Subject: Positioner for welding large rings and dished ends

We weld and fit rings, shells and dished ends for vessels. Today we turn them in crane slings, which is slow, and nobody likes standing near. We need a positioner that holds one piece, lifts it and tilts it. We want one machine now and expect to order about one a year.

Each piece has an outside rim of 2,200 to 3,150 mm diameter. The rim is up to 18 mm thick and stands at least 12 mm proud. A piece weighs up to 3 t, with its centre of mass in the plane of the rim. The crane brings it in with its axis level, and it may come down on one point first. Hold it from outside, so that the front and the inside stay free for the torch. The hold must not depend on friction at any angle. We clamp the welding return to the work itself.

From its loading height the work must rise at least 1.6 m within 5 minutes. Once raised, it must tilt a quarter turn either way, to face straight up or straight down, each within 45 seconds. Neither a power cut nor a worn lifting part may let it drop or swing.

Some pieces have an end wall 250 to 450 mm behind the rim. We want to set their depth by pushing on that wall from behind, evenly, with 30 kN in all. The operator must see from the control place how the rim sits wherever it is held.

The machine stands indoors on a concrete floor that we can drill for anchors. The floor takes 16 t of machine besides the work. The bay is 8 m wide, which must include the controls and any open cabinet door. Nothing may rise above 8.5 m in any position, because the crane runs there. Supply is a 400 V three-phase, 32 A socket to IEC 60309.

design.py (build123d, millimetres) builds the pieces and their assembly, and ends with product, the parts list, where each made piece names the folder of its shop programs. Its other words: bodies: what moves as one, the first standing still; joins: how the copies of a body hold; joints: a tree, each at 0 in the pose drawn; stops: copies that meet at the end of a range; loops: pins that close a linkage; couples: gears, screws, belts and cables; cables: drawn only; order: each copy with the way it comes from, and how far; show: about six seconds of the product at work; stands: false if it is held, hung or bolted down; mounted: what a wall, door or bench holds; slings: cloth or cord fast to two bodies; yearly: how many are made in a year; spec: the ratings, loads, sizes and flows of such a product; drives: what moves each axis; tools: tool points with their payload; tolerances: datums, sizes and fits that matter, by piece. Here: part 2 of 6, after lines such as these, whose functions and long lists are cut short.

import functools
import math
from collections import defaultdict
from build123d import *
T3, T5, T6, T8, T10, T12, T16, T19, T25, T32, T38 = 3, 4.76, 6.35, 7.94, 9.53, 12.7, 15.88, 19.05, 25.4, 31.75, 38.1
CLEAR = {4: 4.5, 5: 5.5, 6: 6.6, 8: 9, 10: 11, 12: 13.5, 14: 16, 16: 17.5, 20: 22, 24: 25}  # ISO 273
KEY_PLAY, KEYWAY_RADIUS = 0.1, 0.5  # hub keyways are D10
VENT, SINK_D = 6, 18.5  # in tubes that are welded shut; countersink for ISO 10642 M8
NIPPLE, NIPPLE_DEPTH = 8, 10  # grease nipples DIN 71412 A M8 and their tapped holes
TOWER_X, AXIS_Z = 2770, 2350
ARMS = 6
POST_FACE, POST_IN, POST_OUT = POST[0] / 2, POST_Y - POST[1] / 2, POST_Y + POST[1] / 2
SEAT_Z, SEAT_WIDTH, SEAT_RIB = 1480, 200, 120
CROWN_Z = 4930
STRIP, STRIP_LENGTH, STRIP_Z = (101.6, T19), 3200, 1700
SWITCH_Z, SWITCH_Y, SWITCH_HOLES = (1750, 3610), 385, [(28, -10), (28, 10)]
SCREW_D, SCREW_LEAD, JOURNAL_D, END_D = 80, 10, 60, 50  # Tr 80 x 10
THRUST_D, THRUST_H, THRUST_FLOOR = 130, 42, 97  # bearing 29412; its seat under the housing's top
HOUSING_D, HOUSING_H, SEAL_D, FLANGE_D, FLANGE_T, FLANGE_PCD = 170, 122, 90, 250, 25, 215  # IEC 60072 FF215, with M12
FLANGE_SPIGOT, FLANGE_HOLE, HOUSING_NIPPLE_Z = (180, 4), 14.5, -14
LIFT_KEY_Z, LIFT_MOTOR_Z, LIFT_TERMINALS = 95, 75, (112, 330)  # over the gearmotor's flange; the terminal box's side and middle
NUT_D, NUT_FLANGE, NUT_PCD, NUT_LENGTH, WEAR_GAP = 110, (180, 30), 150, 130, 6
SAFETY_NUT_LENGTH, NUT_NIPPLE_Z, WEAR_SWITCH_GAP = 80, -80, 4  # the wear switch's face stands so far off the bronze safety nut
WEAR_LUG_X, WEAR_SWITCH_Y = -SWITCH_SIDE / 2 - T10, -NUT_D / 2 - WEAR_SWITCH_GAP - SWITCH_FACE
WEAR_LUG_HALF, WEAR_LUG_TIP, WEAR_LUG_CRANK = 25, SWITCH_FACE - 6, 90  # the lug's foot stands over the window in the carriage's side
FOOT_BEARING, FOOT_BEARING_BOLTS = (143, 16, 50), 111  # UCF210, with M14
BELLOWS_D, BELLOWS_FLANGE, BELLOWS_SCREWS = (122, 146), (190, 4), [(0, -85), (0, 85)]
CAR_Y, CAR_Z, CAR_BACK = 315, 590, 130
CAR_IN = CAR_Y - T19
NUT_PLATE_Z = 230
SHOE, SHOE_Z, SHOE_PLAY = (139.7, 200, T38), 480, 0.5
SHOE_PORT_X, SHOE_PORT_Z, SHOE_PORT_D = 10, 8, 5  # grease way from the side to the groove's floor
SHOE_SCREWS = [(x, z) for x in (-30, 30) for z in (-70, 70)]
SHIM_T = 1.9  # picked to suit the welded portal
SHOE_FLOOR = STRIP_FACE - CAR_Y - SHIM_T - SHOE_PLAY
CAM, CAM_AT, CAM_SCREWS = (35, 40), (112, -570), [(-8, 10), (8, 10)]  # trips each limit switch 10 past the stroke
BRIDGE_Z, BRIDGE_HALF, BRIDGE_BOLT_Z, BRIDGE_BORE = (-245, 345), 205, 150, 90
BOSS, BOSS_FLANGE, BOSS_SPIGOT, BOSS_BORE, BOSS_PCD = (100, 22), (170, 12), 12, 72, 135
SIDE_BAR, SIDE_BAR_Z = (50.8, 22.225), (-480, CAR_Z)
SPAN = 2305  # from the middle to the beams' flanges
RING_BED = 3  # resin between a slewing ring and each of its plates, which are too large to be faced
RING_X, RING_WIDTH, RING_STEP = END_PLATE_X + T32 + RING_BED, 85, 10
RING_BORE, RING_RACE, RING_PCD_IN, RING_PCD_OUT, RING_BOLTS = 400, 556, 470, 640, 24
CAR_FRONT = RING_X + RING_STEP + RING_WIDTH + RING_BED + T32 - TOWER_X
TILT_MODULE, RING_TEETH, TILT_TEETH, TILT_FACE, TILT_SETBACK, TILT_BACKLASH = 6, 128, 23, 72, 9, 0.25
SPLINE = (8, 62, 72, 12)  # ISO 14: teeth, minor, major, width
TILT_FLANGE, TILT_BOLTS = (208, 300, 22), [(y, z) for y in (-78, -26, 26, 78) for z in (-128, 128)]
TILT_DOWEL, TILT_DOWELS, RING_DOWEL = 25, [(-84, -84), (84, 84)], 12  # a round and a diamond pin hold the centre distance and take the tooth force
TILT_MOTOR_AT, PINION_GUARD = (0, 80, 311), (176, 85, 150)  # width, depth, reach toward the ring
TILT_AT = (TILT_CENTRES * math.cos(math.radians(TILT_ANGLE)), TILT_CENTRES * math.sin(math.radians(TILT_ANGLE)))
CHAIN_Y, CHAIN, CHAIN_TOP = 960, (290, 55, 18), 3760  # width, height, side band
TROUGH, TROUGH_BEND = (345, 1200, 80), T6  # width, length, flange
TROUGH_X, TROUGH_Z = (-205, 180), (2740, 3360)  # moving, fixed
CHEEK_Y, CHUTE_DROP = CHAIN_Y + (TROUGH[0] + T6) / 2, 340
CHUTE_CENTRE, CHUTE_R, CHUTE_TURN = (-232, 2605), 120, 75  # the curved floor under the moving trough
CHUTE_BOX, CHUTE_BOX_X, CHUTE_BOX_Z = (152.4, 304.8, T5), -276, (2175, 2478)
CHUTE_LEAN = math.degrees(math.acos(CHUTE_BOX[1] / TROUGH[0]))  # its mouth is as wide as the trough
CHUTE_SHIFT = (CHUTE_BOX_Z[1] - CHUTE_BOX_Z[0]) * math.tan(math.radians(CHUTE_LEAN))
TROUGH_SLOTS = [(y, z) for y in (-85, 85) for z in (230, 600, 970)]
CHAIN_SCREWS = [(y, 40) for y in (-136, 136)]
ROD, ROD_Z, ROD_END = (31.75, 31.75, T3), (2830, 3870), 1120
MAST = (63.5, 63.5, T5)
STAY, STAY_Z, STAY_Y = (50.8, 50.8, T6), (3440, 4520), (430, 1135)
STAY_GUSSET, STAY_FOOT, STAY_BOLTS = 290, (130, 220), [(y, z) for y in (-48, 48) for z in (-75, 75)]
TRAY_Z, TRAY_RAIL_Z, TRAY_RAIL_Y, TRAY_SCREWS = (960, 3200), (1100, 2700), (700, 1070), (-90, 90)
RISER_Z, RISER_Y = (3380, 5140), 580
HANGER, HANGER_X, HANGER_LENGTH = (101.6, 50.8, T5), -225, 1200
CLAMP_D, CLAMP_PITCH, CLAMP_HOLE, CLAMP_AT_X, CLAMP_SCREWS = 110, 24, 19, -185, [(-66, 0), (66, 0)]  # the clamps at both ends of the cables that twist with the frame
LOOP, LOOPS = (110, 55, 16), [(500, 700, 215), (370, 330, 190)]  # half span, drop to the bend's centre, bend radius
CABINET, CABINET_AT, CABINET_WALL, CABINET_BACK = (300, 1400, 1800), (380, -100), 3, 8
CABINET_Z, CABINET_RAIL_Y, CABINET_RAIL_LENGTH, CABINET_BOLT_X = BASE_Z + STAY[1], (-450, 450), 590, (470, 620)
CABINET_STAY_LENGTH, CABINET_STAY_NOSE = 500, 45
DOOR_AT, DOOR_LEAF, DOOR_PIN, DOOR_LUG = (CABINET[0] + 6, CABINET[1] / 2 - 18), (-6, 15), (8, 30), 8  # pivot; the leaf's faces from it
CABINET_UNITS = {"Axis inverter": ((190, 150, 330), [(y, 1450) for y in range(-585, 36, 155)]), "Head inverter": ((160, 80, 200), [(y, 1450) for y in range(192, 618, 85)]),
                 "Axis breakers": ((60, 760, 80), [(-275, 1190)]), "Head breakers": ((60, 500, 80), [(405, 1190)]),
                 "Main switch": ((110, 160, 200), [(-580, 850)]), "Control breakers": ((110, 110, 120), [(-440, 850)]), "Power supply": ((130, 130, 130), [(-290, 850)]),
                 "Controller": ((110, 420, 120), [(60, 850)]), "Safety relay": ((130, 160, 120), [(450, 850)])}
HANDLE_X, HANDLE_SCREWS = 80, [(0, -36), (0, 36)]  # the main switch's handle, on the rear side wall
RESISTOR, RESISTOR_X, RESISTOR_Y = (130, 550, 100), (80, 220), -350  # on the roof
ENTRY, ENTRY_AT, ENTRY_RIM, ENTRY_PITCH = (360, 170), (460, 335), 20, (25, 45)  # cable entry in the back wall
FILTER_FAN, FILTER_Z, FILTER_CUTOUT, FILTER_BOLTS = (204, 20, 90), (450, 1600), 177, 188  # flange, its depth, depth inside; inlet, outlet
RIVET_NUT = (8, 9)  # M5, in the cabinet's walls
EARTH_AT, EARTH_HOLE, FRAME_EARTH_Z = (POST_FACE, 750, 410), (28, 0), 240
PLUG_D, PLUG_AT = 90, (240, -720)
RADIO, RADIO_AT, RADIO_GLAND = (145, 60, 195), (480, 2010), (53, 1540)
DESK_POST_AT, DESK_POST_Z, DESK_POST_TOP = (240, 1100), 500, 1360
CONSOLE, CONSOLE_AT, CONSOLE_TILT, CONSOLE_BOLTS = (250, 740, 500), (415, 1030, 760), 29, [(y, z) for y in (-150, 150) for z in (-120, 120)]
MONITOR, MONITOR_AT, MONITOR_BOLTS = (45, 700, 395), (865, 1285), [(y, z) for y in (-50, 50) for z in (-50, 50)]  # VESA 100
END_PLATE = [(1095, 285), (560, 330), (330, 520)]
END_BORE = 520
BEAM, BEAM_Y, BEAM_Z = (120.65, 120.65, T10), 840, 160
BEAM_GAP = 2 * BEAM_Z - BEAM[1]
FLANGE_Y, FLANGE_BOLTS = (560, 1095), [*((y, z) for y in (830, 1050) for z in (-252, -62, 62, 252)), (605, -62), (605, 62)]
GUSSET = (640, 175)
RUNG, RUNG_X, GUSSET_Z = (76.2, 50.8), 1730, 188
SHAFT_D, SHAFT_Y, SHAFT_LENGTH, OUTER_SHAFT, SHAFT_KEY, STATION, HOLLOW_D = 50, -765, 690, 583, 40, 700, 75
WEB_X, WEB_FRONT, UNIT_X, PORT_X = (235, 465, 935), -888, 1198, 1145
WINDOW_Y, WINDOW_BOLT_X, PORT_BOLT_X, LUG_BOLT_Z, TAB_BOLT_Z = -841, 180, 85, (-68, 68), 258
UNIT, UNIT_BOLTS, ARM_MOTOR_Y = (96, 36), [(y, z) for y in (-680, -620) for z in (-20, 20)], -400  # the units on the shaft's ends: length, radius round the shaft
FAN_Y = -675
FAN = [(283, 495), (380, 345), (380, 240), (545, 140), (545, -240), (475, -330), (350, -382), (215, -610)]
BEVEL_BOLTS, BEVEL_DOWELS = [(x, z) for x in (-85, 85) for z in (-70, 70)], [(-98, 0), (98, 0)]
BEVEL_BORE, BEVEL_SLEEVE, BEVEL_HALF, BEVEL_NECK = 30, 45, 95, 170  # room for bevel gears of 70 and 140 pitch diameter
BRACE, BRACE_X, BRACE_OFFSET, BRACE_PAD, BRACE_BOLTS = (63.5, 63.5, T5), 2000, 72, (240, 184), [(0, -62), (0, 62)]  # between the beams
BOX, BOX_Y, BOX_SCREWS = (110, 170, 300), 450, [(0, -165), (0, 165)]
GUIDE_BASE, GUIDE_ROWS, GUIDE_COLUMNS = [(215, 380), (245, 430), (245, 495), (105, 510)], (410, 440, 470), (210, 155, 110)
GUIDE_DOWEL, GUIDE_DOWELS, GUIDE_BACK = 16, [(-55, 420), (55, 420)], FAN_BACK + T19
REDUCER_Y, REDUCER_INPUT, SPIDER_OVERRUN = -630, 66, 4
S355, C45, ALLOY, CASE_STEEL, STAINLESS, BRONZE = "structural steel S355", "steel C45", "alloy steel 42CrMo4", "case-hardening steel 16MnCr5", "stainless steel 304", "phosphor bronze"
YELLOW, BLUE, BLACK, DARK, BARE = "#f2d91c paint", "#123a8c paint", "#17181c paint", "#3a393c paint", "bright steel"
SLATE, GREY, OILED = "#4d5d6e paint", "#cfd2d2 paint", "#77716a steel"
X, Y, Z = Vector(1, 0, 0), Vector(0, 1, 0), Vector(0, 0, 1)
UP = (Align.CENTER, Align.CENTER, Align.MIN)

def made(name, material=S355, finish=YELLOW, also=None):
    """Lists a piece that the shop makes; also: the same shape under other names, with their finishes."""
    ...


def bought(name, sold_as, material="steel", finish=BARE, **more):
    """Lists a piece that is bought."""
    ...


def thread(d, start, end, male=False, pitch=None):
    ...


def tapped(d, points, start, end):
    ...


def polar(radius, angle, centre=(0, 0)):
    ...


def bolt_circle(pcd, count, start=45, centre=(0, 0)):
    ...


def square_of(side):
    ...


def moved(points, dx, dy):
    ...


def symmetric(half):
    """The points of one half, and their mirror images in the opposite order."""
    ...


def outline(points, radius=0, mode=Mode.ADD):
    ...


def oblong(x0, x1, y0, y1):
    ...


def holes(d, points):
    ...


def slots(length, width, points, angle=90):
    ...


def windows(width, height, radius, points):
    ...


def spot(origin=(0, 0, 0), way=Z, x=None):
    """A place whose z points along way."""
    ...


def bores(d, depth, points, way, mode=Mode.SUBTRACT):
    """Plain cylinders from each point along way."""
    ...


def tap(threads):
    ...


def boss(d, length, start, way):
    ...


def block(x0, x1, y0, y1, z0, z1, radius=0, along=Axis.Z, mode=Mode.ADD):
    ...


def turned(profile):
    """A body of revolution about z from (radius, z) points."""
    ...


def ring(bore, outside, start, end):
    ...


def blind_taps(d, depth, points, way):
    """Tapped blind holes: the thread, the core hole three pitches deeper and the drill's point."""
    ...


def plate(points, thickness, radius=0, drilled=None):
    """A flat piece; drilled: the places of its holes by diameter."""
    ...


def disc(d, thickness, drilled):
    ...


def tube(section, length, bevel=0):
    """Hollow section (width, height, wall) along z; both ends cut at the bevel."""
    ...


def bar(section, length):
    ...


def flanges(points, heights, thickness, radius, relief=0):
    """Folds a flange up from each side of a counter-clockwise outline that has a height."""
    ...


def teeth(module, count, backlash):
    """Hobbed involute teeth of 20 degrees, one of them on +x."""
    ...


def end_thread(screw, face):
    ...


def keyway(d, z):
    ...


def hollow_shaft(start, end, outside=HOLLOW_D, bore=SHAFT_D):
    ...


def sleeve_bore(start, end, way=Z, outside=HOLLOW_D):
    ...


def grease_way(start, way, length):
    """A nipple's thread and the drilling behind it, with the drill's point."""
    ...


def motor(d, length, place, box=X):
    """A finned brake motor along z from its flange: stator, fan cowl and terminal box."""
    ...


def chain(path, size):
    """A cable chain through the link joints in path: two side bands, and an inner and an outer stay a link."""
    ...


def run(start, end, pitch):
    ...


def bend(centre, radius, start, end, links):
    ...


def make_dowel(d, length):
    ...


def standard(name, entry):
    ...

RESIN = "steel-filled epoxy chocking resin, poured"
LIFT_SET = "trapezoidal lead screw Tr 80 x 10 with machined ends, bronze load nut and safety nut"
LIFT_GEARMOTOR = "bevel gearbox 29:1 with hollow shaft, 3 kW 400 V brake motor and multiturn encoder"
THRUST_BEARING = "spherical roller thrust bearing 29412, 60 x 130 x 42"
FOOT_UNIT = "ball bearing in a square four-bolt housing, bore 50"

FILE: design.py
@bought("Load nut", LIFT_SET, "bronze", "bronze", grams=10500, threads=[thread(SCREW_D, (0, 0, -NUT_LENGTH), (0, 0, T38), False, SCREW_LEAD), thread(NIPPLE, (NUT_D / 2, 0, NUT_NIPPLE_Z), (NUT_D / 2 - NIPPLE_DEPTH, 0, NUT_NIPPLE_Z))])
def make_load_nut():
    with BuildPart() as load_nut:
        add(ring(SCREW_D, NUT_D, -NUT_LENGTH, T38))
        add(ring(SCREW_D, NUT_FLANGE[0], -NUT_FLANGE[1], 0))
        bores(CLEAR[16], NUT_FLANGE[1], bolt_circle(NUT_PCD, 4), -Z)
        block(-15, 15, -NUT_D, NUT_D, -NUT_LENGTH, 20 - NUT_LENGTH, mode=Mode.SUBTRACT)
        grease_way((NUT_D / 2, 0, NUT_NIPPLE_Z), -X, NUT_D / 2)
    return load_nut.part


@bought("Safety nut", LIFT_SET, "bronze", "bronze", grams=3300, threads=[thread(SCREW_D, (0, 0, -SAFETY_NUT_LENGTH), (0, 0, 0), False, SCREW_LEAD)])
def make_safety_nut():  # its dogs lie in the load nut's slot; it runs unloaded until the wear gap has closed
    with BuildPart() as safety_nut:
        add(ring(SCREW_D, NUT_D, -SAFETY_NUT_LENGTH, 0))
        add(ring(SCREW_D + 1, NUT_D, 0, 20))
        block(15, NUT_D, -NUT_D, NUT_D, 0, 20, mode=Mode.SUBTRACT)
        block(-NUT_D, -15, -NUT_D, NUT_D, 0, 20, mode=Mode.SUBTRACT)
    return safety_nut.part


@made("Thrust housing", C45, BLACK)
def make_thrust_housing():
    recess, floor = FLANGE_SPIGOT[0] / 2 + 0.02, -FLANGE_SPIGOT[1] - 0.5
    with BuildPart() as housing:
        add(turned([(recess + 0.5, 0), (FLANGE_D / 2, 0), (FLANGE_D / 2, -FLANGE_T), (HOUSING_D / 2, -FLANGE_T), (HOUSING_D / 2, 1 - HOUSING_H), (HOUSING_D / 2 - 1, -HOUSING_H),
                    (SEAL_D / 2, -HOUSING_H), (SEAL_D / 2, -THRUST_FLOOR), (THRUST_D / 2, -THRUST_FLOOR), (THRUST_D / 2, floor - 1), (THRUST_D / 2 + 1, floor), (recess, floor), (recess, -0.5)]))
        bores(CLEAR[12], FLANGE_T, bolt_circle(FLANGE_PCD, 4), -Z)
        grease_way((FLANGE_D / 2, 0, HOUSING_NIPPLE_Z), -X, FLANGE_D / 2)
    return housing.part


@bought("Thrust bearing seat", THRUST_BEARING, "bearing steel", grams=1100)
def make_thrust_bearing_seat():
    return turned([(46, 0), (THRUST_D / 2, 0), (THRUST_D / 2, 24), (60, 24), (46, 8)])


@bought("Thrust bearing cone", THRUST_BEARING, "bearing steel", grams=1500)
def make_thrust_bearing_cone():  # with its rollers
    return turned([(JOURNAL_D / 2, 8), (45.95, 8), (59.95, 24), (59, THRUST_H), (JOURNAL_D / 2, THRUST_H)])


@bought("Lock nut", "locking shaft nut M60 x 2 with brass locking pads", threads=[thread(JOURNAL_D, (0, 0, 0), (0, 0, 20), False, 2)])
def make_lock_nut():
    with BuildPart() as lock_nut:
        add(ring(JOURNAL_D, 85, 0, 20))
        with PolarLocations(42, 4):
            Box(7, 8, 20, align=UP, mode=Mode.SUBTRACT)
    return lock_nut.part


@bought("Shaft seal", "radial shaft seal 60 x 90 x 10", "rubber NBR", "black rubber")
def make_shaft_seal():
    return turned([(JOURNAL_D / 2, 0), (SEAL_D / 2, 0), (SEAL_D / 2, 10), (42, 10), (42, 3), (34, 3), (34, 8), (JOURNAL_D / 2, 8)])


@bought("Lift gearmotor", LIFT_GEARMOTOR, "cast iron", BLACK, grams=72000)
def make_lift_gearmotor():
    z, (side, middle) = LIFT_MOTOR_Z, LIFT_TERMINALS
    with BuildPart() as case:
        Cylinder(FLANGE_D / 2, 16, align=UP)
        block(-58, 58, -150, 150, 16, 165, 14, Axis.X)
        block(-90, 90, -55, 55, 16, 172, 14)
        block(-76, 76, -200, -135, z - 70, z + 80, 16, Axis.Y)
        block(-80, 80, -440, -200, z - 80, z + 80, 20, Axis.Y)
        for rise in range(-56, 57, 16):
            block(-88, 88, -430, -210, z + rise - 3, z + rise + 3)  # fins
        block(-side, side, -middle - 60, 60 - middle, z - 50, z + 50, 10, Axis.X)
        block(-97, 97, -630, -440, z - 97, z + 97, 36, Axis.Y)
        chamfer(case.faces().sort_by(Axis.Y)[0].edges(), 20)
        add(ring(THRUST_D, FLANGE_SPIGOT[0], -FLANGE_SPIGOT[1], 0))
        sleeve_bore(0, 150)
        bores(FLANGE_HOLE, 16, bolt_circle(FLANGE_PCD, 4), Z)
    return case.part


@bought("Lift output sleeve", LIFT_GEARMOTOR, grams=3400)
def make_lift_output_sleeve():
    return hollow_shaft(0, 150)


@bought("Foot bearing", FOOT_UNIT, "cast iron", SLATE, grams=2100)
def make_foot_bearing():
    side, thick, height = FOOT_BEARING
    with BuildPart() as housing:
        add(plate(oblong(-side / 2, side / 2, -side / 2, side / 2), thick, 16, {CLEAR[14]: square_of(FOOT_BEARING_BOLTS)}))
        Cylinder(55, 40, align=UP)
        bores(70.1, height, [(0, 0, 0)], Z)
        bores(80.1, 16.2, [(0, 0, 13.9)], Z)
    return housing.part


@bought("Foot bearing ring", FOOT_UNIT, "bearing steel", grams=700)
def make_foot_bearing_ring():
    return turned([(END_D / 2, 3), (35, 3), (35, 14), (40, 14), (40, 30), (35, 30), (35, FOOT_BEARING[2]), (END_D / 2, FOOT_BEARING[2])])


def bellows(length, folds):
    inner, outer, (flange, thick) = BELLOWS_D[0] / 2, BELLOWS_D[1] / 2, BELLOWS_FLANGE
    pleats = [(outer if k % 2 else inner, thick + (length - 2 * thick) * k / (2 * folds)) for k in range(2 * folds + 1)]
    with BuildPart() as piece:
        add(turned([(flange / 2, 0), (flange / 2, thick), *pleats, (flange / 2, length - thick), (flange / 2, length), (inner - 2, length), *((r - 2, z) for r, z in pleats[::-1]), (inner - 2, 0)]))
        bores(CLEAR[6], length, BELLOWS_SCREWS, Z)
    return piece.part


UPPER_BELLOWS_Z = AXIS_Z + NUT_PLATE_Z + T38


@bought("Upper bellows", "round screw bellows of coated fabric with end flanges, 2400 extended", "fabric", "#121214 plastic")
def make_upper_bellows():
    return bellows(CROWN_Z - UPPER_BELLOWS_Z, 52)


@bought("Lower bellows", "round screw bellows of coated fabric with end flanges, 2100 extended", "fabric", "#121214 plastic")
def make_lower_bellows():
    return bellows(AXIS_Z - CAR_Z - SEAT_Z - T25, 16)


# ================================================================ carriage
RING_DOWELS = bolt_circle(RING_PCD_IN, 2, 180 / RING_BOLTS)


@made("Ring plate")
def make_ring_plate():
    edge = [(420, -400), (420, 400), (335, CAR_Z), (-335, CAR_Z), (-420, 400), (-420, -400), (-335, -CAR_Z), (335, -CAR_Z)]
    drilled = {RING_BORE: [(0, 0)], 20: bolt_circle(RING_PCD_IN, RING_BOLTS, 0), 130: [TILT_AT], 16: moved(TILT_BOLTS, *TILT_AT),
               TILT_DOWEL: moved(TILT_DOWELS, *TILT_AT), RING_DOWEL: RING_DOWELS}
    return plate(edge, T32, 20, drilled)


@made("Carriage side")
def make_carriage_side():
    with BuildPart() as side:
        with BuildSketch():
            outline(oblong(CAR_FRONT, CAR_BACK, -CAR_Z, CAR_Z))
            slots(220, CLAMP_D + 2, [(CLAMP_AT_X, 0), (CLAMP_AT_X, -330)])
            slots(300, 110, [(20, -60)])
            holes(CLEAR[12], [p for z in (-SHOE_Z, SHOE_Z) for p in moved(SHOE_SCREWS, 0, z)])
            holes(6, moved(CAM_SCREWS, *CAM_AT))
        extrude(amount=T19)
        blind_taps(10, 20, [(CAR_BACK, z + s * BRIDGE_BOLT_Z, T19 / 2) for z in BRIDGE_Z for s in (-1, 1)], -X)
    return side.part


@made("Nut plate")
def make_nut_plate():
    return plate(oblong(CAR_FRONT, CAR_BACK - 15, -CAR_IN, CAR_IN), T38, 0, {NUT_D + 2: [(0, 0)], 16: bolt_circle(NUT_PCD, 4), 6: BELLOWS_SCREWS})


@made("Carriage floor")
def make_carriage_floor():
    return plate(oblong(CAR_FRONT, CAR_BACK - 15, -CAR_IN, CAR_IN), T12, 0, {100: [(0, 0)], 6: BELLOWS_SCREWS})


@made("Carriage roof")
def make_carriage_roof():
    return plate(oblong(CAR_FRONT, -120, -CAR_IN, CAR_IN), T12)


@made("Guide shoe", BRONZE, "bronze")
def make_guide_shoe():
    with BuildPart() as shoe:
        Box(*SHOE, align=UP)
        block(-STRIP[0] / 2 - SHOE_PLAY, STRIP[0] / 2 + SHOE_PLAY, -SHOE[1], SHOE[1], SHOE_FLOOR, SHOE[2], mode=Mode.SUBTRACT)
        bores(12, SHOE[2], SHOE_SCREWS, Z)
        grease_way((SHOE[0] / 2, 0, SHOE_PORT_Z), -X, SHOE[0] / 2)
        bores(SHOE_PORT_D, SHOE[2], [(SHOE_PORT_X, 0, SHOE_PORT_Z)], Z)
    return shoe.part


@made("Shoe shim", "steel DC01", "zinc steel")
def make_shoe_shim():
    return plate(oblong(-SHOE[0] / 2, SHOE[0] / 2, -SHOE[1] / 2, SHOE[1] / 2), SHIM_T, 5, {CLEAR[12]: SHOE_SCREWS})


@made("Switch cam")
def make_switch_cam():
    return plate(oblong(-CAM[0] / 2, CAM[0] / 2, -CAM[1] / 2, CAM[1] / 2), T19, 3, {CLEAR[6]: CAM_SCREWS})


@made("Wear lug")
def make_wear_lug():  # its switch loses the safety nut's lower edge when half the wear gap is gone
    foot = -CAR_IN - WEAR_SWITCH_Y
    middle = [(foot, WEAR_LUG_CRANK), (foot + WEAR_LUG_CRANK, 0), (WEAR_LUG_TIP, 0)]
    return plate(moved(middle, 0, -WEAR_LUG_HALF) + moved(middle[::-1], 0, WEAR_LUG_HALF), T10, 0, {5: SWITCH_HOLES})


CLAMP_LANES = [(CLAMP_PITCH * (lane % 3 - 1), CLAMP_PITCH * (lane // 3 - 1)) for lane in range(9)]


@made("Clamp plate")
def make_clamp_plate():
    return plate(oblong(-80, 80, -80, BEAM_Z - BRACE[1] / 2), T10, 0, {CLAMP_D + 1: [(0, 0)], 6: CLAMP_SCREWS})


@bought("Cable clamp", "split cable clamp 110 for nine cables, with flange and rubber inserts", "PA6", "black plastic")
def make_cable_clamp():
    with BuildPart() as clamp:
        add(turned([(0, 0), (CLAMP_D / 2, 0), (CLAMP_D / 2, T10), (CLAMP_D / 2 + 20, T10), (CLAMP_D / 2 + 20, T10 + 12), (0, T10 + 12)]))
        for d, where in ((CLAMP_HOLE, CLAMP_LANES), (CLEAR[6], CLAMP_SCREWS)):
            bores(d, T10 + 12, where, Z)
    return clamp.part


BRIDGE_BOLTS = [(y, z) for y in (T19 / 2 - CAR_Y, CAR_Y - T19 / 2) for z in (-BRIDGE_BOLT_Z, BRIDGE_BOLT_Z)]


@made("Bridge plate")
def make_bridge_plate():
    with BuildPart() as bridge:
        with BuildSketch():
            outline(symmetric([(105, 125), (185, BRIDGE_HALF), (CAR_Y + 10, BRIDGE_HALF), (CAR_Y + 10, -BRIDGE_HALF), (185, -BRIDGE_HALF), (105, -125)]), 18)
            slots(140, 75, [(y, z) for y in (-230, 230) for z in (-90, 90)])
            holes(BRIDGE_BORE, [(0, 0)])
            holes(10, bolt_circle(BOSS_PCD, 6, 0))
            holes(CLEAR[10], BRIDGE_BOLTS)
        extrude(amount=T19)
    return bridge.part


@made("Bridge boss", C45)
def make_bridge_boss():
    (outside, height), (flange, thick), bore, spigot = BOSS, BOSS_FLANGE, BOSS_BORE / 2, BRIDGE_BORE / 2 - 1
    with BuildPart() as piece:
        add(turned([(bore, -BOSS_SPIGOT), (spigot - 1, -BOSS_SPIGOT), (spigot, 1 - BOSS_SPIGOT), (spigot, 0), (flange / 2, 0), (flange / 2, thick), (outside / 2, thick), (outside / 2, height - 2), (outside / 2 - 2, height), (bore, height)]))
        bores(CLEAR[10], thick, bolt_circle(BOSS_PCD, 6, 0), Z)
    return piece.part


SIDE_BAR_BOLTS = [z + s * BRIDGE_BOLT_Z for z in BRIDGE_Z for s in (-1, 1)]


@made("Side bar", C45, OILED)
def make_side_bar():  # it ties both bridge plates to the carriage's side
    with BuildPart() as piece:
        block(0, SIDE_BAR[1], -SIDE_BAR[0] / 2, SIDE_BAR[0] / 2, *SIDE_BAR_Z)
        bores(CLEAR[10], SIDE_BAR[1], [(0, 0, z) for z in SIDE_BAR_BOLTS], X)
    return piece.part


# ---------------------------------------------------------------- tilt bearings and drive
SLEWING_RING = "four-point ball slewing ring 400 x 780 x 95, outer gear module 6, 128 hardened teeth, sealed"
TILT_GEARMOTOR = "right-angle planetary gearbox 520:1, 5.5 kNm, splined shaft, with 3 kW 400 V brake motor, absolute encoder and cam switch"
RING_TAPS = tapped(20, bolt_circle(RING_PCD_OUT, RING_BOLTS, 0), 0, 40)
TILT_SHOULDER = T32 + TILT_SETBACK
GUARD_HALF = PINION_GUARD[0] / 2
PINION_GUARD_FLAT = oblong(T5 + TROUGH_BEND - GUARD_HALF, GUARD_HALF - T5 - TROUGH_BEND, 0, PINION_GUARD[1])
PINION_GUARD_FLANGES = (0, PINION_GUARD[2], 0, PINION_GUARD[2])


@bought("Outer ring", SLEWING_RING, ALLOY, OILED, threads=RING_TAPS)
def make_outer_ring():
    with BuildPart() as outer:
        with BuildSketch():
            teeth(TILT_MODULE, RING_TEETH, TILT_BACKLASH)
            holes(RING_RACE, [(0, 0)])
        extrude(amount=RING_WIDTH)
        tap(RING_TAPS)
    return outer.part


@bought("Inner ring", SLEWING_RING, ALLOY, OILED)
def make_inner_ring():
    with BuildPart() as inner:
        add(ring(RING_BORE, RING_RACE - 0.2, RING_STEP, RING_STEP + RING_WIDTH))
        bores(CLEAR[20], RING_STEP + RING_WIDTH, bolt_circle(RING_PCD_IN, RING_BOLTS, 0), Z)
        bores(RING_DOWEL, 25, [(*p, RING_STEP + RING_WIDTH) for p in RING_DOWELS], -Z)
    return inner.part


@bought("Outer ring bed", RESIN, "epoxy resin", "dark grey plastic")
def make_outer_ring_bed():
    return disc(2 * RING_PCD_OUT - RING_RACE, RING_BED, {RING_RACE: [(0, 0)], CLEAR[20]: bolt_circle(RING_PCD_OUT, RING_BOLTS, 0)})


@bought("Inner ring bed", RESIN, "epoxy resin", "dark grey plastic")
def make_inner_ring_bed():
    return disc(2 * RING_PCD_IN - RING_BORE, RING_BED, {RING_BORE: [(0, 0)], CLEAR[20]: bolt_circle(RING_PCD_IN, RING_BOLTS, 0), RING_DOWEL: RING_DOWELS})


@bought("Tilt gearmotor", TILT_GEARMOTOR, "cast iron", BLACK, grams=125000)
def make_tilt_gearmotor():  # its motor stands upright inside the carriage
    (width, height, thick), (_, rise, reach) = TILT_FLANGE, TILT_MOTOR_AT
    with BuildPart() as case:
        add(plate(oblong(-width / 2, width / 2, -height / 2, height / 2), thick, 18, {CLEAR[16]: TILT_BOLTS, TILT_DOWEL: TILT_DOWELS}))
        add(turned([(0, -T32), (64, -T32), (64, 0), (85, 0), (85, 110), (94, 120), (94, reach - 80), (0, reach - 80)]))
        block(-80, 80, -rise, rise, reach - 85, reach + 85, 25, Axis.X)
        add(motor(190, 480, spot(TILT_MOTOR_AT, Y, -Z)))
        bores(90.2, 120.1, [(0, 0, -T32)], Z)
    return case.part


@bought("Tilt output shaft", TILT_GEARMOTOR, threads=end_thread(12, TILT_SHOULDER + TILT_FACE))
def make_tilt_output_shaft():
    count, minor, major, width = SPLINE
    with BuildPart() as shaft:
        boss(90, TILT_SHOULDER + 120 - T32, (0, 0, T32 - 120), Z)
        with BuildSketch(Plane.XY.offset(TILT_SHOULDER)):
            Circle(minor / 2)
            with PolarLocations(major / 4 - 0.25, count):
                Rectangle(major / 2 - 0.5, width)
        extrude(amount=TILT_FACE)
        tap(end_thread(12, TILT_SHOULDER + TILT_FACE))
    return shaft.part


def spline_ways():
    """The grooves of a splined hub."""
    count, _, major, width = SPLINE
    with BuildSketch() as ways:
        with PolarLocations(major / 4, count):
            RectangleRounded(major / 2, width + KEY_PLAY, KEYWAY_RADIUS)
    return ways.sketch


@made("Tilt pinion", CASE_STEEL, BARE)
def make_tilt_pinion():
    ways = spline_ways()
    with BuildPart() as pinion:
        with BuildSketch():
            teeth(TILT_MODULE, TILT_TEETH, TILT_BACKLASH)
            holes(SPLINE[1] + 0.02, [(0, 0)])
            add(ways, mode=Mode.SUBTRACT)
        extrude(amount=TILT_FACE)
    return pinion.part


@made("Pinion guard")
def make_pinion_guard():
    with BuildPart() as guard:
        add(plate(PINION_GUARD_FLAT, T5))
        flanges(PINION_GUARD_FLAT, PINION_GUARD_FLANGES, T5, TROUGH_BEND)
    return guard.part


# ================================================================ cable chains, troughs and trays
TROUGH_FLAT = oblong(T5 + TROUGH_BEND - TROUGH[0] / 2, TROUGH[0] / 2 - T5 - TROUGH_BEND, 0, TROUGH[1])
TROUGH_FLANGES = (0, TROUGH[2], 0, TROUGH[2])
CHAIN_LEGS = (TROUGH_X[0] + T5 + CHAIN[1] / 2, TROUGH_X[1] - T5 - CHAIN[1] / 2)
CHAIN_JOINT = TROUGH_Z[1] + 200


@made("Trough")
def make_trough():
    with BuildPart() as trough:
        with BuildSketch():
            outline(TROUGH_FLAT)
            slots(215, 80, TROUGH_SLOTS)
            holes(CLEAR[8], CHAIN_SCREWS)
        extrude(amount=T5)
        flanges(TROUGH_FLAT, TROUGH_FLANGES, T5, TROUGH_BEND)
    return trough.part


def chain_taps(leg, side):
    x, z = CHAIN_LEGS[leg] + side * CHAIN[1] / 2, TROUGH_Z[leg] + CHAIN_SCREWS[0][1]
    return [thread(8, (x, z, y), (x - 20 * side, z, y)) for y, _ in CHAIN_SCREWS]


@bought("Lift chain", "cable chain 250 x 40, bend radius 160, moving run", "PA6-GF30", "black plastic", threads=chain_taps(0, -1))
def make_lift_chain():
    near, far = CHAIN_LEGS[0], CHAIN_LEGS[1] - 0.5
    with BuildPart() as piece:
        add(chain([*run((near, TROUGH_Z[0] - 90), (near, CHAIN_TOP), 65), *bend(((near + far) / 2, CHAIN_TOP), (far - near) / 2, 180, 0, 8), *run((far, CHAIN_TOP), (far, CHAIN_JOINT + 1), 65)], CHAIN))
        tap(chain_taps(0, -1))
    return piece.part


@bought("Lift chain end", "cable chain 250 x 40, fixed end links", "PA6-GF30", "black plastic", threads=chain_taps(1, 1))
def make_lift_chain_end():
    with BuildPart() as piece:
        add(chain(run((CHAIN_LEGS[1], TROUGH_Z[1] - 55), (CHAIN_LEGS[1], CHAIN_JOINT), 65), CHAIN))
        tap(chain_taps(1, 1))
    return piece.part


def loop_path(half, drop, radius):
    lean = math.degrees(math.atan2(half - radius, drop - 80))
    knee = polar(radius, -lean, (0, -drop))
    side = [(half, 0), *run((half, -60), knee, 60)]
    return [*side, *bend((0, -drop), radius, -lean, lean - 180, 8), *((-x, y) for x, y in side[::-1])]


def loop_taps(half):
    return [thread(8, (y, 0, x), (y, -20, x)) for y in (-half, half) for x in (-(LOOP[0] - LOOP[2]) / 2, (LOOP[0] - LOOP[2]) / 2)]


def hanging_loop(size):
    with BuildPart() as piece:
        add(chain(loop_path(*size), LOOP))
        tap(loop_taps(size[0]))
    return piece.part

@bought("Outer tilt loop", "cable chain 75 x 40, 2.1 m, with end links", "PA6-GF30", "black plastic", threads=loop_taps(LOOPS[0][0]))
def make_outer_tilt_loop():  # both loops hang from the carriage at both ends and keep their shape
    return hanging_loop(LOOPS[0])


@bought("Inner tilt loop", "cable chain 75 x 40, 1.3 m, with end links", "PA6-GF30", "black plastic", threads=loop_taps(LOOPS[1][0]))
def make_inner_tilt_loop():
    return hanging_loop(LOOPS[1])


LOOP_SCREWS = [(t["from"][2], t["from"][0]) for half, _, _ in LOOPS for t in loop_taps(half)]


@made("Loop hanger")
def make_loop_hanger():
    with BuildPart() as hanger:
        with BuildSketch():
            outline(oblong(-HANGER[0] / 2 - 10, HANGER[0] / 2 + 10, -HANGER_LENGTH / 2, HANGER_LENGTH / 2), 10)
            holes(CLEAR[8], LOOP_SCREWS)
            windows(62, 50, 8, [(0, s * half) for half, _, _ in LOOPS for s in (-1, 1)])
        extrude(amount=T12)
    return hanger.part


@made("Trough rod", finish="#8d8880 paint")
def make_trough_rod():
    return tube(ROD, ROD_END - CAR_Y)


MAST_LENGTH = ROD_Z[1] + 35 - AXIS_Z - CAR_Z


@made("Tube cap")
def make_tube_cap():
    side = MAST[0] / 2 - 2
    return plate(oblong(-side, side, -side, side), T5, 8)


@made("Trough mast")
def make_trough_mast():
    return tube(MAST, MAST_LENGTH)


@made("Chute cheek")
def make_chute_cheek():
    (_, knee), radius, back, floor = CHUTE_CENTRE, CHUTE_R + 14, TROUGH_X[0], CHUTE_BOX_Z[1]
    end = math.degrees(math.asin((floor - knee) / radius))
    arc = [polar(radius, angle, CHUTE_CENTRE) for angle in (end, end / 2, 0)]
    with BuildPart() as cheek:
        with BuildSketch():
            with BuildLine():
                ThreePointArc(*arc)
                Polyline(arc[2], (arc[2][0], TROUGH_Z[0]), (back + 45, TROUGH_Z[0]), (back + 45, knee + 20), (back - 40, floor + 55), (back - 40, floor), arc[0])
            make_face()
        extrude(amount=T5)
    return cheek.part


CHUTE_WIDTH = TROUGH[0] - 2 * T5


@made("Chute floor")
def make_chute_floor():  # it turns the cables from the chain's end into the box
    with BuildPart() as floor:
        with BuildSketch(Plane.XZ):
            outline(oblong(CHUTE_R, CHUTE_R + T5, 0, CHUTE_WIDTH))
        revolve(axis=Axis.Z, revolution_arc=CHUTE_TURN)
    return floor.part


@made("Chute box")
def make_chute_box():
    return tube(CHUTE_BOX, math.hypot(CHUTE_SHIFT, CHUTE_BOX_Z[1] - CHUTE_BOX_Z[0]), CHUTE_LEAN)


@made("Trough cheek")
def make_trough_cheek():
    back = -TROUGH[2] - T6
    return plate([(0, 60), (back, 60), (back, -CHUTE_DROP), (back + 22, -CHUTE_DROP), (-15, -CHUTE_DROP / 2)], T6, 8)


@made("Chute back")
def make_chute_back():
    return plate(oblong(-TROUGH[0] / 2, TROUGH[0] / 2, -CHUTE_DROP, -10), T6)


@made("Stay stub")
def make_stay_stub():
    return tube(STAY, TROUGH_X[1] - POST_FACE)


@made("Stay gusset")
def make_stay_gusset():
    reach = TROUGH_X[1] - POST_FACE
    return plate([(0, 0), (reach, 0), (reach, STAY_GUSSET)], T6)


@made("Trough stay")
def make_trough_stay():
    with BuildPart() as stay:
        add(tube(STAY, STAY_Y[1] - STAY_Y[0]))
        bores(6, STAY[2], [(STAY[0] / 2, 0, RISER_Y - STAY_Y[0])], -X)
    return stay.part


@made("Tray rail")
def make_tray_rail():
    with BuildPart() as rail:
        add(bar(ROD, TRAY_RAIL_Y[1] - TRAY_RAIL_Y[0]))
        blind_taps(6, 12, [(ROD[0] / 2, 0, CHAIN_Y - TRAY_RAIL_Y[0] + y) for y in TRAY_SCREWS], -X)
    return rail.part


def mesh_tray(width, depth, ends, straps, screws):
    """Wire mesh along z, open toward +x, with a flat strap at each support."""
    wire, half = 5, width / 2
    with BuildPart() as tray:
        with BuildSketch(Plane.XY.offset(ends[0])) as rods:
            with Locations(*run((wire, -half), (wire, half), 75), (depth, -half), (depth, half)):
                RegularPolygon(wire / 2 + 0.5, 4)
        extrude(rods.sketch, amount=ends[1] - ends[0])
        with BuildSketch(*(Plane.XY.offset(z) for z in range(ends[0] + 15, ends[1], 100))) as hoops:
            outline([(1, -half - 4), (depth + 2, -half - 4), (depth + 2, -half + 1), (6, -half + 1), (6, half - 1), (depth + 2, half - 1), (depth + 2, half + 4), (1, half + 4)])
        extrude(hoops.sketch, amount=wire)
        for z in straps:
            block(0, 4, -half, half, z - 12, z + 12)
        bores(CLEAR[6], 4, [(0, y, z) for y in screws for z in straps], X)
    return tray.part


@bought("Cable tray", "wire mesh cable tray 300 x 54", finish="zinc steel")
def make_cable_tray():
    return mesh_tray(300, 54, TRAY_Z, TRAY_RAIL_Z, TRAY_SCREWS)


@bought("Riser tray", "wire mesh cable tray 80 x 54", finish="zinc steel")
def make_riser_tray():
    return mesh_tray(80, 54, RISER_Z, STAY_Z, (0,))


# ================================================================ cabinet and console
ENCLOSURE = "floor enclosure 1400 x 1800 x 300 with two doors and mounting plate"
UNIT_TAPS = [thread(6, (CABINET_BACK, y, z + s * (size[2] / 2 + 10)), (0, y, z + s * (size[2] / 2 + 10))) for size, where in CABINET_UNITS.values() for y, z in where for s in (-1, 1)]
CABINET_BOLTS = [(x - CABINET_AT[0], y - CABINET_AT[1]) for x in CABINET_BOLT_X for y in CABINET_RAIL_Y]
RADIO_SCREWS = [(RADIO_AT[0] - CABINET_AT[0] + x, RADIO_AT[1] - CABINET_Z) for x in (-60, 60)]
RADIO_TAPS = [thread(5, (x, CABINET[1] / 2, z), (x, CABINET[1] / 2 - RIVET_NUT[1], z)) for x, z in RADIO_SCREWS]


@made("Cabinet rail")
def make_cabinet_rail():
    with BuildPart() as rail:
        add(bar(STAY, CABINET_RAIL_LENGTH))
        blind_taps(10, 20, [(0, STAY[1] / 2, x - POST_FACE) for x in CABINET_BOLT_X], -Y)
    return rail.part


STAY_NOSE = Vector(0, *polar(1, 90 - CABINET_STAY_NOSE))


@made("Cabinet stay")
def make_cabinet_stay():
    with BuildPart() as stay:
        add(tube(MAST, CABINET_STAY_LENGTH + MAST[1]))
        split(bisect_by=Plane((0, 0, CABINET_STAY_LENGTH), z_dir=STAY_NOSE), keep=Keep.BOTTOM)
    return stay.part


@made("Stay cap")
def make_stay_cap():
    side, slope = MAST[0] / 2 - 2, MAST[1] / 2 / STAY_NOSE.Z - 2
    return plate(oblong(-side, side, -slope, slope), T5, 8)


def stay_plate(hole):
    width, height = STAY_FOOT
    return plate(oblong(-width / 2, width / 2, -height / 2, height / 2), T12, 10, {hole: STAY_BOLTS})


@made("Stay pad")
def make_stay_pad():
    return stay_plate(10)


@made("Stay foot")
def make_stay_foot():
    return stay_plate(CLEAR[10])


FILTER_TAPS = [thread(5, (x, -CABINET[1] / 2, z), (x, RIVET_NUT[1] - CABINET[1] / 2, z)) for x, z in moved(square_of(FILTER_BOLTS), CABINET[0] / 2, FILTER_Z[0])]


HANDLE_AT = (HANDLE_X, CABINET_UNITS["Main switch"][1][0][1])
HANDLE_TAPS = [thread(5, (x, -CABINET[1] / 2, z), (x, RIVET_NUT[1] - CABINET[1] / 2, z)) for x, z in moved(HANDLE_SCREWS, *HANDLE_AT)]
RESISTOR_SCREWS = [(0, s * (RESISTOR[1] / 2 + 12)) for s in (-1, 1)]
RESISTOR_TAPS = [thread(5, (x, y, CABINET[2]), (x, y, CABINET[2] - RIVET_NUT[1])) for at in RESISTOR_X for x, y in moved(RESISTOR_SCREWS, at, RESISTOR_Y)]
RESISTOR_LEADS = [(x, y) for x, (y, _) in zip(RESISTOR_X, CABINET_UNITS["Axis inverter"][1][2:4])]
ENTRY_SCREWS = [(y * (ENTRY[0] + ENTRY_RIM) / 2, z * (ENTRY[1] + ENTRY_RIM) / 2) for y in (-1, 0, 1) for z in (-1, 1)]
ENTRY_TAPS = [thread(5, (0, y, z), (CABINET_BACK, y, z)) for y, z in moved(ENTRY_SCREWS, *ENTRY_AT)]
RIVET_TAPS = RADIO_TAPS + FILTER_TAPS + HANDLE_TAPS + RESISTOR_TAPS
ENTRIES = []  # place and diameter of each cable that leaves the cabinet


@bought("Cabinet door", ENCLOSURE, finish=GREY, grams=28000)
def make_cabinet_door():  # about its pivots
    width, half, (inner, outer) = DOOR_AT[1] - 2, CABINET[2] / 2 - DOOR_LUG - 0.2, DOOR_LEAF
    with BuildPart() as door:
        block(-2, width, inner, outer, -half, half)
        block(-2, 0, inner, 0, -half, half, mode=Mode.SUBTRACT)
        Cylinder(-inner - 0.2, 2 * half)
        block(14, width - 3, inner, outer - 2.5, 3 - half, half - 3, mode=Mode.SUBTRACT)
        block(width - 60, width - 28, outer, outer + 14, -90, 90, 12, Axis.Y)  # the lock's handle
        for way in (Z, -Z):
            bores(DOOR_PIN[0] + 0.2, DOOR_PIN[1] + 2, [half * way], -way)
    return door.part


@bought("Door pin", ENCLOSURE, finish="zinc steel")
def make_door_pin():
    return make_dowel(DOOR_PIN[0], DOOR_PIN[1] + DOOR_LUG)


@bought("Cabinet", ENCLOSURE, finish=GREY, grams=164000, threads=UNIT_TAPS + ENTRY_TAPS + RIVET_TAPS)
def make_cabinet():
    depth, half, height, wall = CABINET[0], CABINET[1] / 2, CABINET[2], CABINET_WALL
    with BuildPart() as cabinet:
        block(0, depth, -half, half, 0, height, 2)
        block(CABINET_BACK, depth - wall, wall - half, half - wall, wall, height - wall, mode=Mode.SUBTRACT)
        block(depth - wall, depth, 35 - half, half - 35, 35, height - 35, mode=Mode.SUBTRACT)
        (y, z), (width, high) = ENTRY_AT, ENTRY
        block(0, CABINET_BACK, y - width / 2, y + width / 2, z - high / 2, z + high / 2, 20, Axis.X, Mode.SUBTRACT)
        boss(20, 16, (RADIO_GLAND[0], half, RADIO_GLAND[1]), Y)
        bores(7.2, 16 + wall, [(RADIO_GLAND[0], half - wall, RADIO_GLAND[1])], Y)
        bores(22, wall, [(HANDLE_AT[0], -half, HANDLE_AT[1])], Y)
        bores(12, wall, [(*p, height) for p in RESISTOR_LEADS], -Z)
        bores(CLEAR[10], wall, CABINET_BOLTS, Z)
        inlet, outlet = FILTER_Z
        block((depth - FILTER_CUTOUT) / 2, (depth + FILTER_CUTOUT) / 2, -half, wall - half, inlet - FILTER_CUTOUT / 2, inlet + FILTER_CUTOUT / 2, mode=Mode.SUBTRACT)
        for z in range(outlet - 90, outlet + 90, 20):
            block(60, depth - 60, -half, wall - half, z, z + 10, mode=Mode.SUBTRACT)
        for rivet in RIVET_TAPS:
            boss(*RIVET_NUT, rivet["from"], (Vector(rivet["to"]) - Vector(rivet["from"])).normalized())
        tap(UNIT_TAPS + ENTRY_TAPS + RIVET_TAPS)
        for y in (-DOOR_AT[1], DOOR_AT[1]):
            for z in (0, height - DOOR_LUG):
                block(depth - wall, DOOR_AT[0] + 8, y - 10, y + 10, z, z + DOOR_LUG)
                bores(DOOR_PIN[0], DOOR_LUG, [(DOOR_AT[0], y, z)], Z)
    return cabinet.part


@functools.cache
def make_panel_unit(name):
    depth, width, height = CABINET_UNITS[name][0]
    with BuildPart() as unit:
        block(0, depth, -width / 2, width / 2, -height / 2, height / 2, 5)
        block(0, 4, -15, 15, -height / 2 - 20, height / 2 + 20)
        block(depth - 4, depth, -width / 3, width / 3, height / 8, height / 3, mode=Mode.SUBTRACT)
        bores(CLEAR[6], 4, [(0, 0, s * (height / 2 + 10)) for s in (-1, 1)], X)
    return unit.part


for title, sold_as, grams in (("Axis inverter", "inverter 400 V 4 kW 9.5 A with braking chopper, safe torque off and brake output", 4500), ("Head inverter", "inverter 400 V 0.55 kW 1.7 A with safe torque off and brake output", 1300),
                              ("Controller", "programmable controller 24 V with encoder inputs, fieldbus and video switch", 2200), ("Safety relay", "two-channel safety relay 24 V with contactors", 900),
                              ("Power supply", "power supply 400 V to 24 V 20 A", 1500), ("Main switch", "main switch and circuit breaker 400 V 32 A, worked from the side", 1800),
                              ("Axis breakers", "five three-pole circuit breakers C 16 A on a busbar", 2400), ("Head breakers", "seven three-pole circuit breakers C 6 A on a busbar", 2900),
                              ("Control breakers", "three-pole circuit breaker C 6 A and eight electronic fuses 24 V, 2 to 6 A", 800)):
    standard(title, {"bought": sold_as, "material": "ABS", "finish": "dark grey plastic", "grams": grams})


@bought("Filter fan", "cabinet filter fan 204 x 204, 24 V 12 W, 100 m3/h", "ABS", "light grey plastic", grams=1200)
def make_filter_fan():
    (side, thick, inside), body = FILTER_FAN, FILTER_CUTOUT / 2 - 1
    with BuildPart() as fan:
        block(-side / 2, side / 2, -side / 2, side / 2, 0, thick, 4)
        block(-body, body, -body, body, -inside, 0, 10)
        bores(150, inside, [(0, 0, 0)], -Z)
        for y in range(-65, 65, 20):
            block(-70, 70, y, y + 10, 0, thick, mode=Mode.SUBTRACT)
        bores(CLEAR[5], thick, square_of(FILTER_BOLTS), Z)
    return fan.part


@bought("Switch handle", "lockable red handle with shaft for a main switch", "PA6", "red plastic", grams=150)
def make_switch_handle():
    with BuildPart() as handle:
        add(plate(oblong(-33, 33, -45, 45), 6, 8, {CLEAR[5]: HANDLE_SCREWS}))
        boss(52, 12, (0, 0, 6), Z)
        block(-30, 30, -7, 7, 18, 40, 5)
        boss(12, CABINET[1] / 2 + CABINET_UNITS["Main switch"][1][0][0] - CABINET_UNITS["Main switch"][0][1] / 2, (0, 0, 0), -Z)
    return handle.part


@bought("Braking resistor", "braking resistor 100 ohm, 1.5 kW continuous, 800 V, in a vented steel case with thermal switch", finish="zinc steel", grams=4800)
def make_braking_resistor():
    width, length, height = RESISTOR
    with BuildPart() as resistor:
        block(-width / 2, width / 2, -length / 2, length / 2, 0, height, 4, Axis.Y)
        add(plate(oblong(-25, 25, -length / 2 - 24, length / 2 + 24), 3, 6, {CLEAR[5]: RESISTOR_SCREWS}))
        with Locations((0, 0, height)):
            with GridLocations(0, 40, 1, 12):
                Box(width - 30, 12, 10, mode=Mode.SUBTRACT)
    return resistor.part


@bought("Entry plate", "cable entry plate 400 x 210 with sealing membranes and strain relief, IP54", "PA6", "light grey plastic", grams=900)
def make_entry_plate():
    half, high = ENTRY[0] / 2 + ENTRY_RIM, ENTRY[1] / 2 + ENTRY_RIM
    with BuildPart() as entry:
        with BuildSketch():
            outline(oblong(-half, half, -high, high), 8)
            holes(CLEAR[5], ENTRY_SCREWS)
            for (y, z), d in ENTRIES:
                holes(d + 0.2, [(-y, z)])
        extrude(amount=T6)
    return entry.part


@bought("Mains plug", "mains plug IEC 60309, 400 V 32 A, 3P + N + E", "PA6", "#c0281e plastic", grams=330)
def make_mains_plug():
    with BuildPart() as plug:
        add(turned([(0, 0), (20, 0), (22, 30), (33, 60), (35, 120), (PLUG_D / 2, 125), (PLUG_D / 2, 135), (31.5, 135), (31.5, 181), (28.5, 181), (28.5, 135), (0, 135)]))
        bores(6, 44, [(*p, 135) for p in bolt_circle(30.3, 5, 90)], Z, Mode.ADD)
    return plug.part


@bought("Radio receiver", "radio remote control receiver 24 V with aerial", "ABS", GREY, grams=900)
def make_radio_receiver():
    width, depth, height = RADIO
    with BuildPart() as radio:
        block(-width / 2, width / 2, 0, depth, -height / 2, height / 2, 8, Axis.Y)
        boss(14, 50, (20, depth / 2, height / 2), Z)
        boss(6, 160, (20, depth / 2, height / 2), Z)
        boss(20, 18, (width / 2, depth / 2, -30), X)
        block(-width / 2, width / 2, depth - 13, depth - 12, -height / 2, height / 2, mode=Mode.SUBTRACT)  # the lid's seam
        block(1 - width / 2, width / 2 - 1, depth - 13, depth - 12, 1 - height / 2, height / 2 - 1, 7, Axis.Y)
        bores(7, 2, [(x, depth, z) for x in (-60, 60) for z in (-85, 85)], -Y)  # its screws
        bores(CLEAR[5], depth, [(x, 0, 0) for x in (-60, 60)], Y)
        bores(11, depth, [(x, 6, 0) for x in (-60, 60)], Y)
    return radio.part


DESK = Pos(CONSOLE_AT) * Rot(0, -CONSOLE_TILT, 0)
DESK_FACE = DESK_POST_AT[0] + MAST[0] / 2
PANEL_AT, BUTTON_AT = (CONSOLE[0], -20, -10), (CONSOLE[0], 255, 150)
CONSOLE_TAPS = [*(thread(8, (0, y, z), (12, y, z)) for y, z in CONSOLE_BOLTS), thread(22, BUTTON_AT, Vector(BUTTON_AT) - 20 * X, pitch=1.5)]
MONITOR_TAPS = [thread(4, (0, y, z), (10, y, z)) for y, z in MONITOR_BOLTS]
OPERATOR_DESK = "operator console 740 x 500 x 250 with 15 inch touch panel, key switch and emergency stop 2 NC"


@made("Desk arm")
def make_desk_arm():
    return tube(MAST, DESK_FACE - POST_FACE)


@made("Desk post")
def make_desk_post():
    return tube(MAST, DESK_POST_TOP - DESK_POST_Z)


@made("Desk wedge")
def make_desk_wedge():
    top, bottom = ((DESK * Pos(-T6, 0, z)).position for z in (150, -150))
    return plate([(DESK_FACE, bottom.Z), (bottom.X, bottom.Z), (top.X, top.Z), (DESK_FACE, top.Z)], T12)


@made("Desk plate")
def make_desk_plate():
    return plate(oblong(-190, 190, -170, 170), T6, 15, {CLEAR[8]: CONSOLE_BOLTS})


@made("Monitor plate")
def make_monitor_plate():
    return plate(oblong(-75, DESK_POST_AT[1] - MONITOR_AT[0] + 20, -70, 70), T10, 10, {CLEAR[4]: MONITOR_BOLTS})


@bought("Console", OPERATOR_DESK, finish=GREY, grams=34000, threads=CONSOLE_TAPS)
def make_console():
    depth, half, high, panel = CONSOLE[0], CONSOLE[1] / 2, CONSOLE[2] / 2, make_touch_panel()
    with BuildPart() as console:
        block(0, depth - 24, -half, half, -high, high, 4, Axis.X)
        block(0, depth - 18, 8 - half, half - 8, 8 - high, high - 8)
        block(depth - 19, depth, -half, half, -high, high, 4, Axis.X)
        for z in (-150, 150):
            block(depth, depth + 5, 15 - half, 45 - half, z - 22, z + 22, 8, Axis.X)
        boss(28, 14, (130, half, 110), Y)
        block(128.5, 131.5, half + 14, half + 38, 98, 122, 6, Axis.X)  # the key in its switch
        tap(CONSOLE_TAPS)
        with Locations(PANEL_AT):
            add(panel, mode=Mode.SUBTRACT)
    return console.part


@bought("Touch panel", OPERATOR_DESK, "glass", "#4a4d52 plastic", grams=1900)
def make_touch_panel():
    with BuildPart() as panel:
        block(0, 8, -210, 210, -145, 145, 6, Axis.X)
        block(7, 8, -192, 192, -125, 125, mode=Mode.SUBTRACT)
        block(-50, 0, -195, 195, -130, 130)
        block(-18, -3, -205, 205, -100, 100)  # clamps behind the door
    return panel.part


@bought("Stop button", OPERATOR_DESK, "PA6", "red plastic", grams=40, threads=[thread(22, (0, 0, 0), (0, 0, -16), True, 1.5)])
def make_stop_button():
    return turned([(0, -16), (11, -16), (11, 0), (15, 0), (15, 12), (10, 12), (10, 22), (20, 24), (20, 32), (12, 39), (0, 40)])


@bought("Monitor", "video monitor 32 inch 24 V", "ABS", "#1c2030 plastic", grams=7000, threads=MONITOR_TAPS)
def make_monitor():
    depth, half, high = MONITOR[0], MONITOR[1] / 2, MONITOR[2] / 2
    with BuildPart() as monitor:
        block(0, depth, -half, half, -high, high, 6, Axis.X)
        block(depth - 3, depth, 16 - half, half - 16, 20 - high, high - 16, mode=Mode.SUBTRACT)
        tap(MONITOR_TAPS)
    return monitor.part


# ================================================================ tilting frame
@made("End plate")
def make_end_plate():
    edge = symmetric([*END_PLATE[::-1], *((y, -z) for y, z in END_PLATE)])
    drilled = {END_BORE: [(0, 0)], CLEAR[20]: bolt_circle(RING_PCD_OUT, RING_BOLTS, 0), CLEAR[24]: symmetric(FLANGE_BOLTS), 8: moved([*BOX_SCREWS, (0, FRAME_EARTH_Z), (0, -FRAME_EARTH_Z)], BOX_Y, 0)}
    return plate(edge, T32, 30, drilled)


@made("Beam tube")
def make_beam_tube():
    return tube(BEAM, 2 * SPAN)


@made("Beam flange")
def make_beam_flange():
    with BuildPart() as flange:
        with BuildSketch():
            outline(oblong(*FLANGE_Y, -END_PLATE[0][1], END_PLATE[0][1]), 30)
            windows(130, 110, 30, [(715, 0), (940, 0)])
            holes(CLEAR[24], FLANGE_BOLTS)
        extrude(amount=T19)
    return flange.part


@made("Beam gusset")
def make_beam_gusset():
    return plate([(0, 0), (GUSSET[0], 0), (GUSSET[0], 10), (0, GUSSET[1])], T12)


@made("Rung")
def make_rung():
    return bar(RUNG, BEAM_GAP)


def web(back):
    return plate(oblong(WEB_FRONT, back, -BEAM_GAP / 2, BEAM_GAP / 2), T12, 0, {SHAFT_D + 20: [(SHAFT_Y, 0)]})


@made("Deep web")
def make_deep_web():
    return web(FAN_Y)


@made("Shallow web")
def make_shallow_web():
    return web(SHAFT_Y + 50)


@made("Drive web")
def make_drive_web():  # behind the port plate; its tail carries the unit on the shaft's end
    front, neck, high = WINDOW_Y + T12 + 2, BEAM[0] / 2 - BEAM_Y - 4, BEAM_GAP / 2
    half = [(front, high), (neck, high), (neck, 62), (UNIT_BOLTS[-1][0] + 35, 62)]
    return plate([*half, *((y, -z) for y, z in half[::-1])], T25, 0, {SHAFT_D + 20: [(SHAFT_Y, 0)], CLEAR[10]: UNIT_BOLTS})


@made("Window lug")
def make_window_lug():
    return plate(oblong(-32, 32, -BEAM_GAP / 2, BEAM_GAP / 2), T25, 0, {12: [(0, z) for z in LUG_BOLT_Z]})


def cover_bolts(x):
    return symmetric([(x, z) for z in LUG_BOLT_Z])


@made("Window plate")
def make_window_plate():
    with BuildPart() as window:
        with BuildSketch():
            outline(oblong(-WINDOW_BOLT_X - 35, WINDOW_BOLT_X + 35, 2 - BEAM_GAP / 2, BEAM_GAP / 2 - 2), 8)
            windows(280, 135, 12, [(0, 0)])
            holes(CLEAR[12], cover_bolts(WINDOW_BOLT_X))
        extrude(amount=T12)
    return window.part


@made("Port plate")
def make_port_plate():
    return plate(oblong(-PORT_BOLT_X - 30, PORT_BOLT_X + 30, 2 - BEAM_GAP / 2, BEAM_GAP / 2 - 2), T12, 8, {105: [(0, 0)], CLEAR[12]: cover_bolts(PORT_BOLT_X)})


@made("Beam tab")
def make_beam_tab():
    edge = oblong(-PORT_BOLT_X - 40, PORT_BOLT_X + 40, BEAM_Z - BRACE_PAD[1] / 2, TAB_BOLT_Z + 30)
    return plate(edge, T25, 20, {12: symmetric([(PORT_BOLT_X, TAB_BOLT_Z)]), 20: moved(BRACE_BOLTS, 0, BEAM_Z)})


# Four braces make the two beams one truss for the load with the frame tilted: a post between the beams and a diagonal to the rear one's end
BRACE_Y = BEAM_Y - BEAM[0] / 2 - T25 - T19
BRACE_RUN = BRACE_X - PORT_X
BRACE_ANGLE = math.degrees(math.atan2(BRACE_RUN, 2 * BRACE_Y))
TWIST_X = BRACE_X - BRACE_RUN / 2  # the cables twist freely from the carriage to here
PAD_EDGE = oblong(-BRACE_PAD[0] / 2, BRACE_PAD[0] / 2, -BRACE_PAD[1] / 2, BRACE_PAD[1] / 2)


@made("Brace pad")
def make_brace_pad():
    return plate(PAD_EDGE, T25, 20, {20: BRACE_BOLTS})


@made("Brace foot")
def make_brace_foot():
    return plate(PAD_EDGE, T19, 20, {CLEAR[20]: BRACE_BOLTS, VENT: [(-BRACE_OFFSET, 0), (0, 0)]})


@made("Brace post")
def make_brace_post():
    return tube(BRACE, 2 * BRACE_Y)


@made("Brace diagonal")
def make_brace_diagonal():
    return tube(BRACE, math.hypot(BRACE_RUN, 2 * BRACE_Y), -BRACE_ANGLE)


def arm_frame(k):
    """Arm k from the star's centre: x across it, z out along it."""
    return Rot(0, 360 / ARMS * k, 0)


def guide_screws(k):
    """The screws of pivot base k: whole columns where the beam leaves them free, and three between its tubes."""
    outer, middle, inner = GUIDE_COLUMNS
    columns = [(-outer, -middle, -inner, inner, middle, outer), (-outer, -middle), (inner, middle, outer), (-middle, -inner, inner, middle), (-outer, -middle, -inner), (middle, outer)][k]
    side = (0, 1, -1)[k % 3]
    between = [(side * t, r) for t, r in zip((middle, outer, outer), GUIDE_ROWS) if side]
    return [(t, r) for t in columns for r in GUIDE_ROWS] + between


GUIDE_TAPS = symmetric([(t, r) for t in GUIDE_COLUMNS for r in GUIDE_ROWS])


@made("Fan plate")
def make_fan_plate():
    screws = [(arm_frame(k) * Pos(t, 0, r)).position for k in range(ARMS) for t, r in guide_screws(k)]
    dowels = [(arm_frame(k) * Pos(t, 0, r)).position for k in range(ARMS) for t, r in GUIDE_DOWELS]
    with BuildPart() as fan:
        with BuildSketch():
            outline(symmetric(FAN), 20)
            slots(125, 55, [(0, 400)])
            holes(70, [(0, 0)])
            holes(CLEAR[12], [(p.X, p.Z) for p in screws])
            holes(13, symmetric([(120, 275), (270, 280), (150, -265), (75, -415), (80, -565)]))
            holes(10, BEVEL_BOLTS)
            holes(12, BEVEL_DOWELS)
            holes(GUIDE_DOWEL, [(p.X, p.Z) for p in dowels])
        extrude(amount=T32)
    return fan.part


@made("Fan shelf")
def make_fan_shelf():
    return plate(oblong(-300, 300, BEAM[0] / 2 - BEAM_Y, FAN_Y), T19)


@bought("Distribution box", "distribution box 300 x 170 x 110 with terminals, remote inputs and cable glands, IP65", finish=GREY, grams=4500)
def make_distribution_box():
    depth, half, high = BOX[0], BOX[1] / 2, BOX[2] / 2
    with BuildPart() as box:
        block(-half, half, -high, high, 0, depth, 8)
        block(-20, 20, -high - 30, high + 30, 0, 4, 8)
        bores(CLEAR[8], 4, BOX_SCREWS, Z)
    return box.part


# ---------------------------------------------------------------- line shaft
SHAFT_MOTOR = "parallel-shaft gearbox 8:1 with hollow shaft 30, 3 kW 400 V servo motor with brake and encoder"
BEVEL_BOX = "bevel gearbox 2:1, 250 Nm, hollow input shaft 30, output shaft 40"
CAM_SWITCH = "geared cam limit switch with multiturn encoder, hollow shaft 30, 24 V"
SHAFT_GAP, SHAFT_CHAMFER = STATION - SHAFT_LENGTH, 1
SHAFT_STEP = BEVEL_HALF + 1 - SHAFT_GAP / 2
SHAFT_UNIT_TAPS = tapped(10, moved(UNIT_BOLTS, -SHAFT_Y, 0), 0, 20)
OUTPUT_SHOULDER = REDUCER_Y + 1 - SHAFT_Y
OUTPUT_KEY = OUTPUT_SHOULDER + 30


def stepped_shaft(length):
    """A length of line shaft; its thin end lies in a gearbox's hollow shaft."""
    small, large, edge = BEVEL_BORE / 2, SHAFT_D / 2, SHAFT_CHAMFER
    with BuildPart() as shaft:
        add(turned([(0, 0), (small - edge, 0), (small, edge), (small, SHAFT_STEP), (large - edge, SHAFT_STEP), (large, SHAFT_STEP + edge), (large, length - edge), (large - edge, length), (0, length)]))
        keyway(BEVEL_BORE, SHAFT_KEY)
        keyway(SHAFT_D, length - SHAFT_KEY)
    return shaft.part


@made("Line shaft", C45, BARE)
def make_line_shaft():
    return stepped_shaft(OUTER_SHAFT)
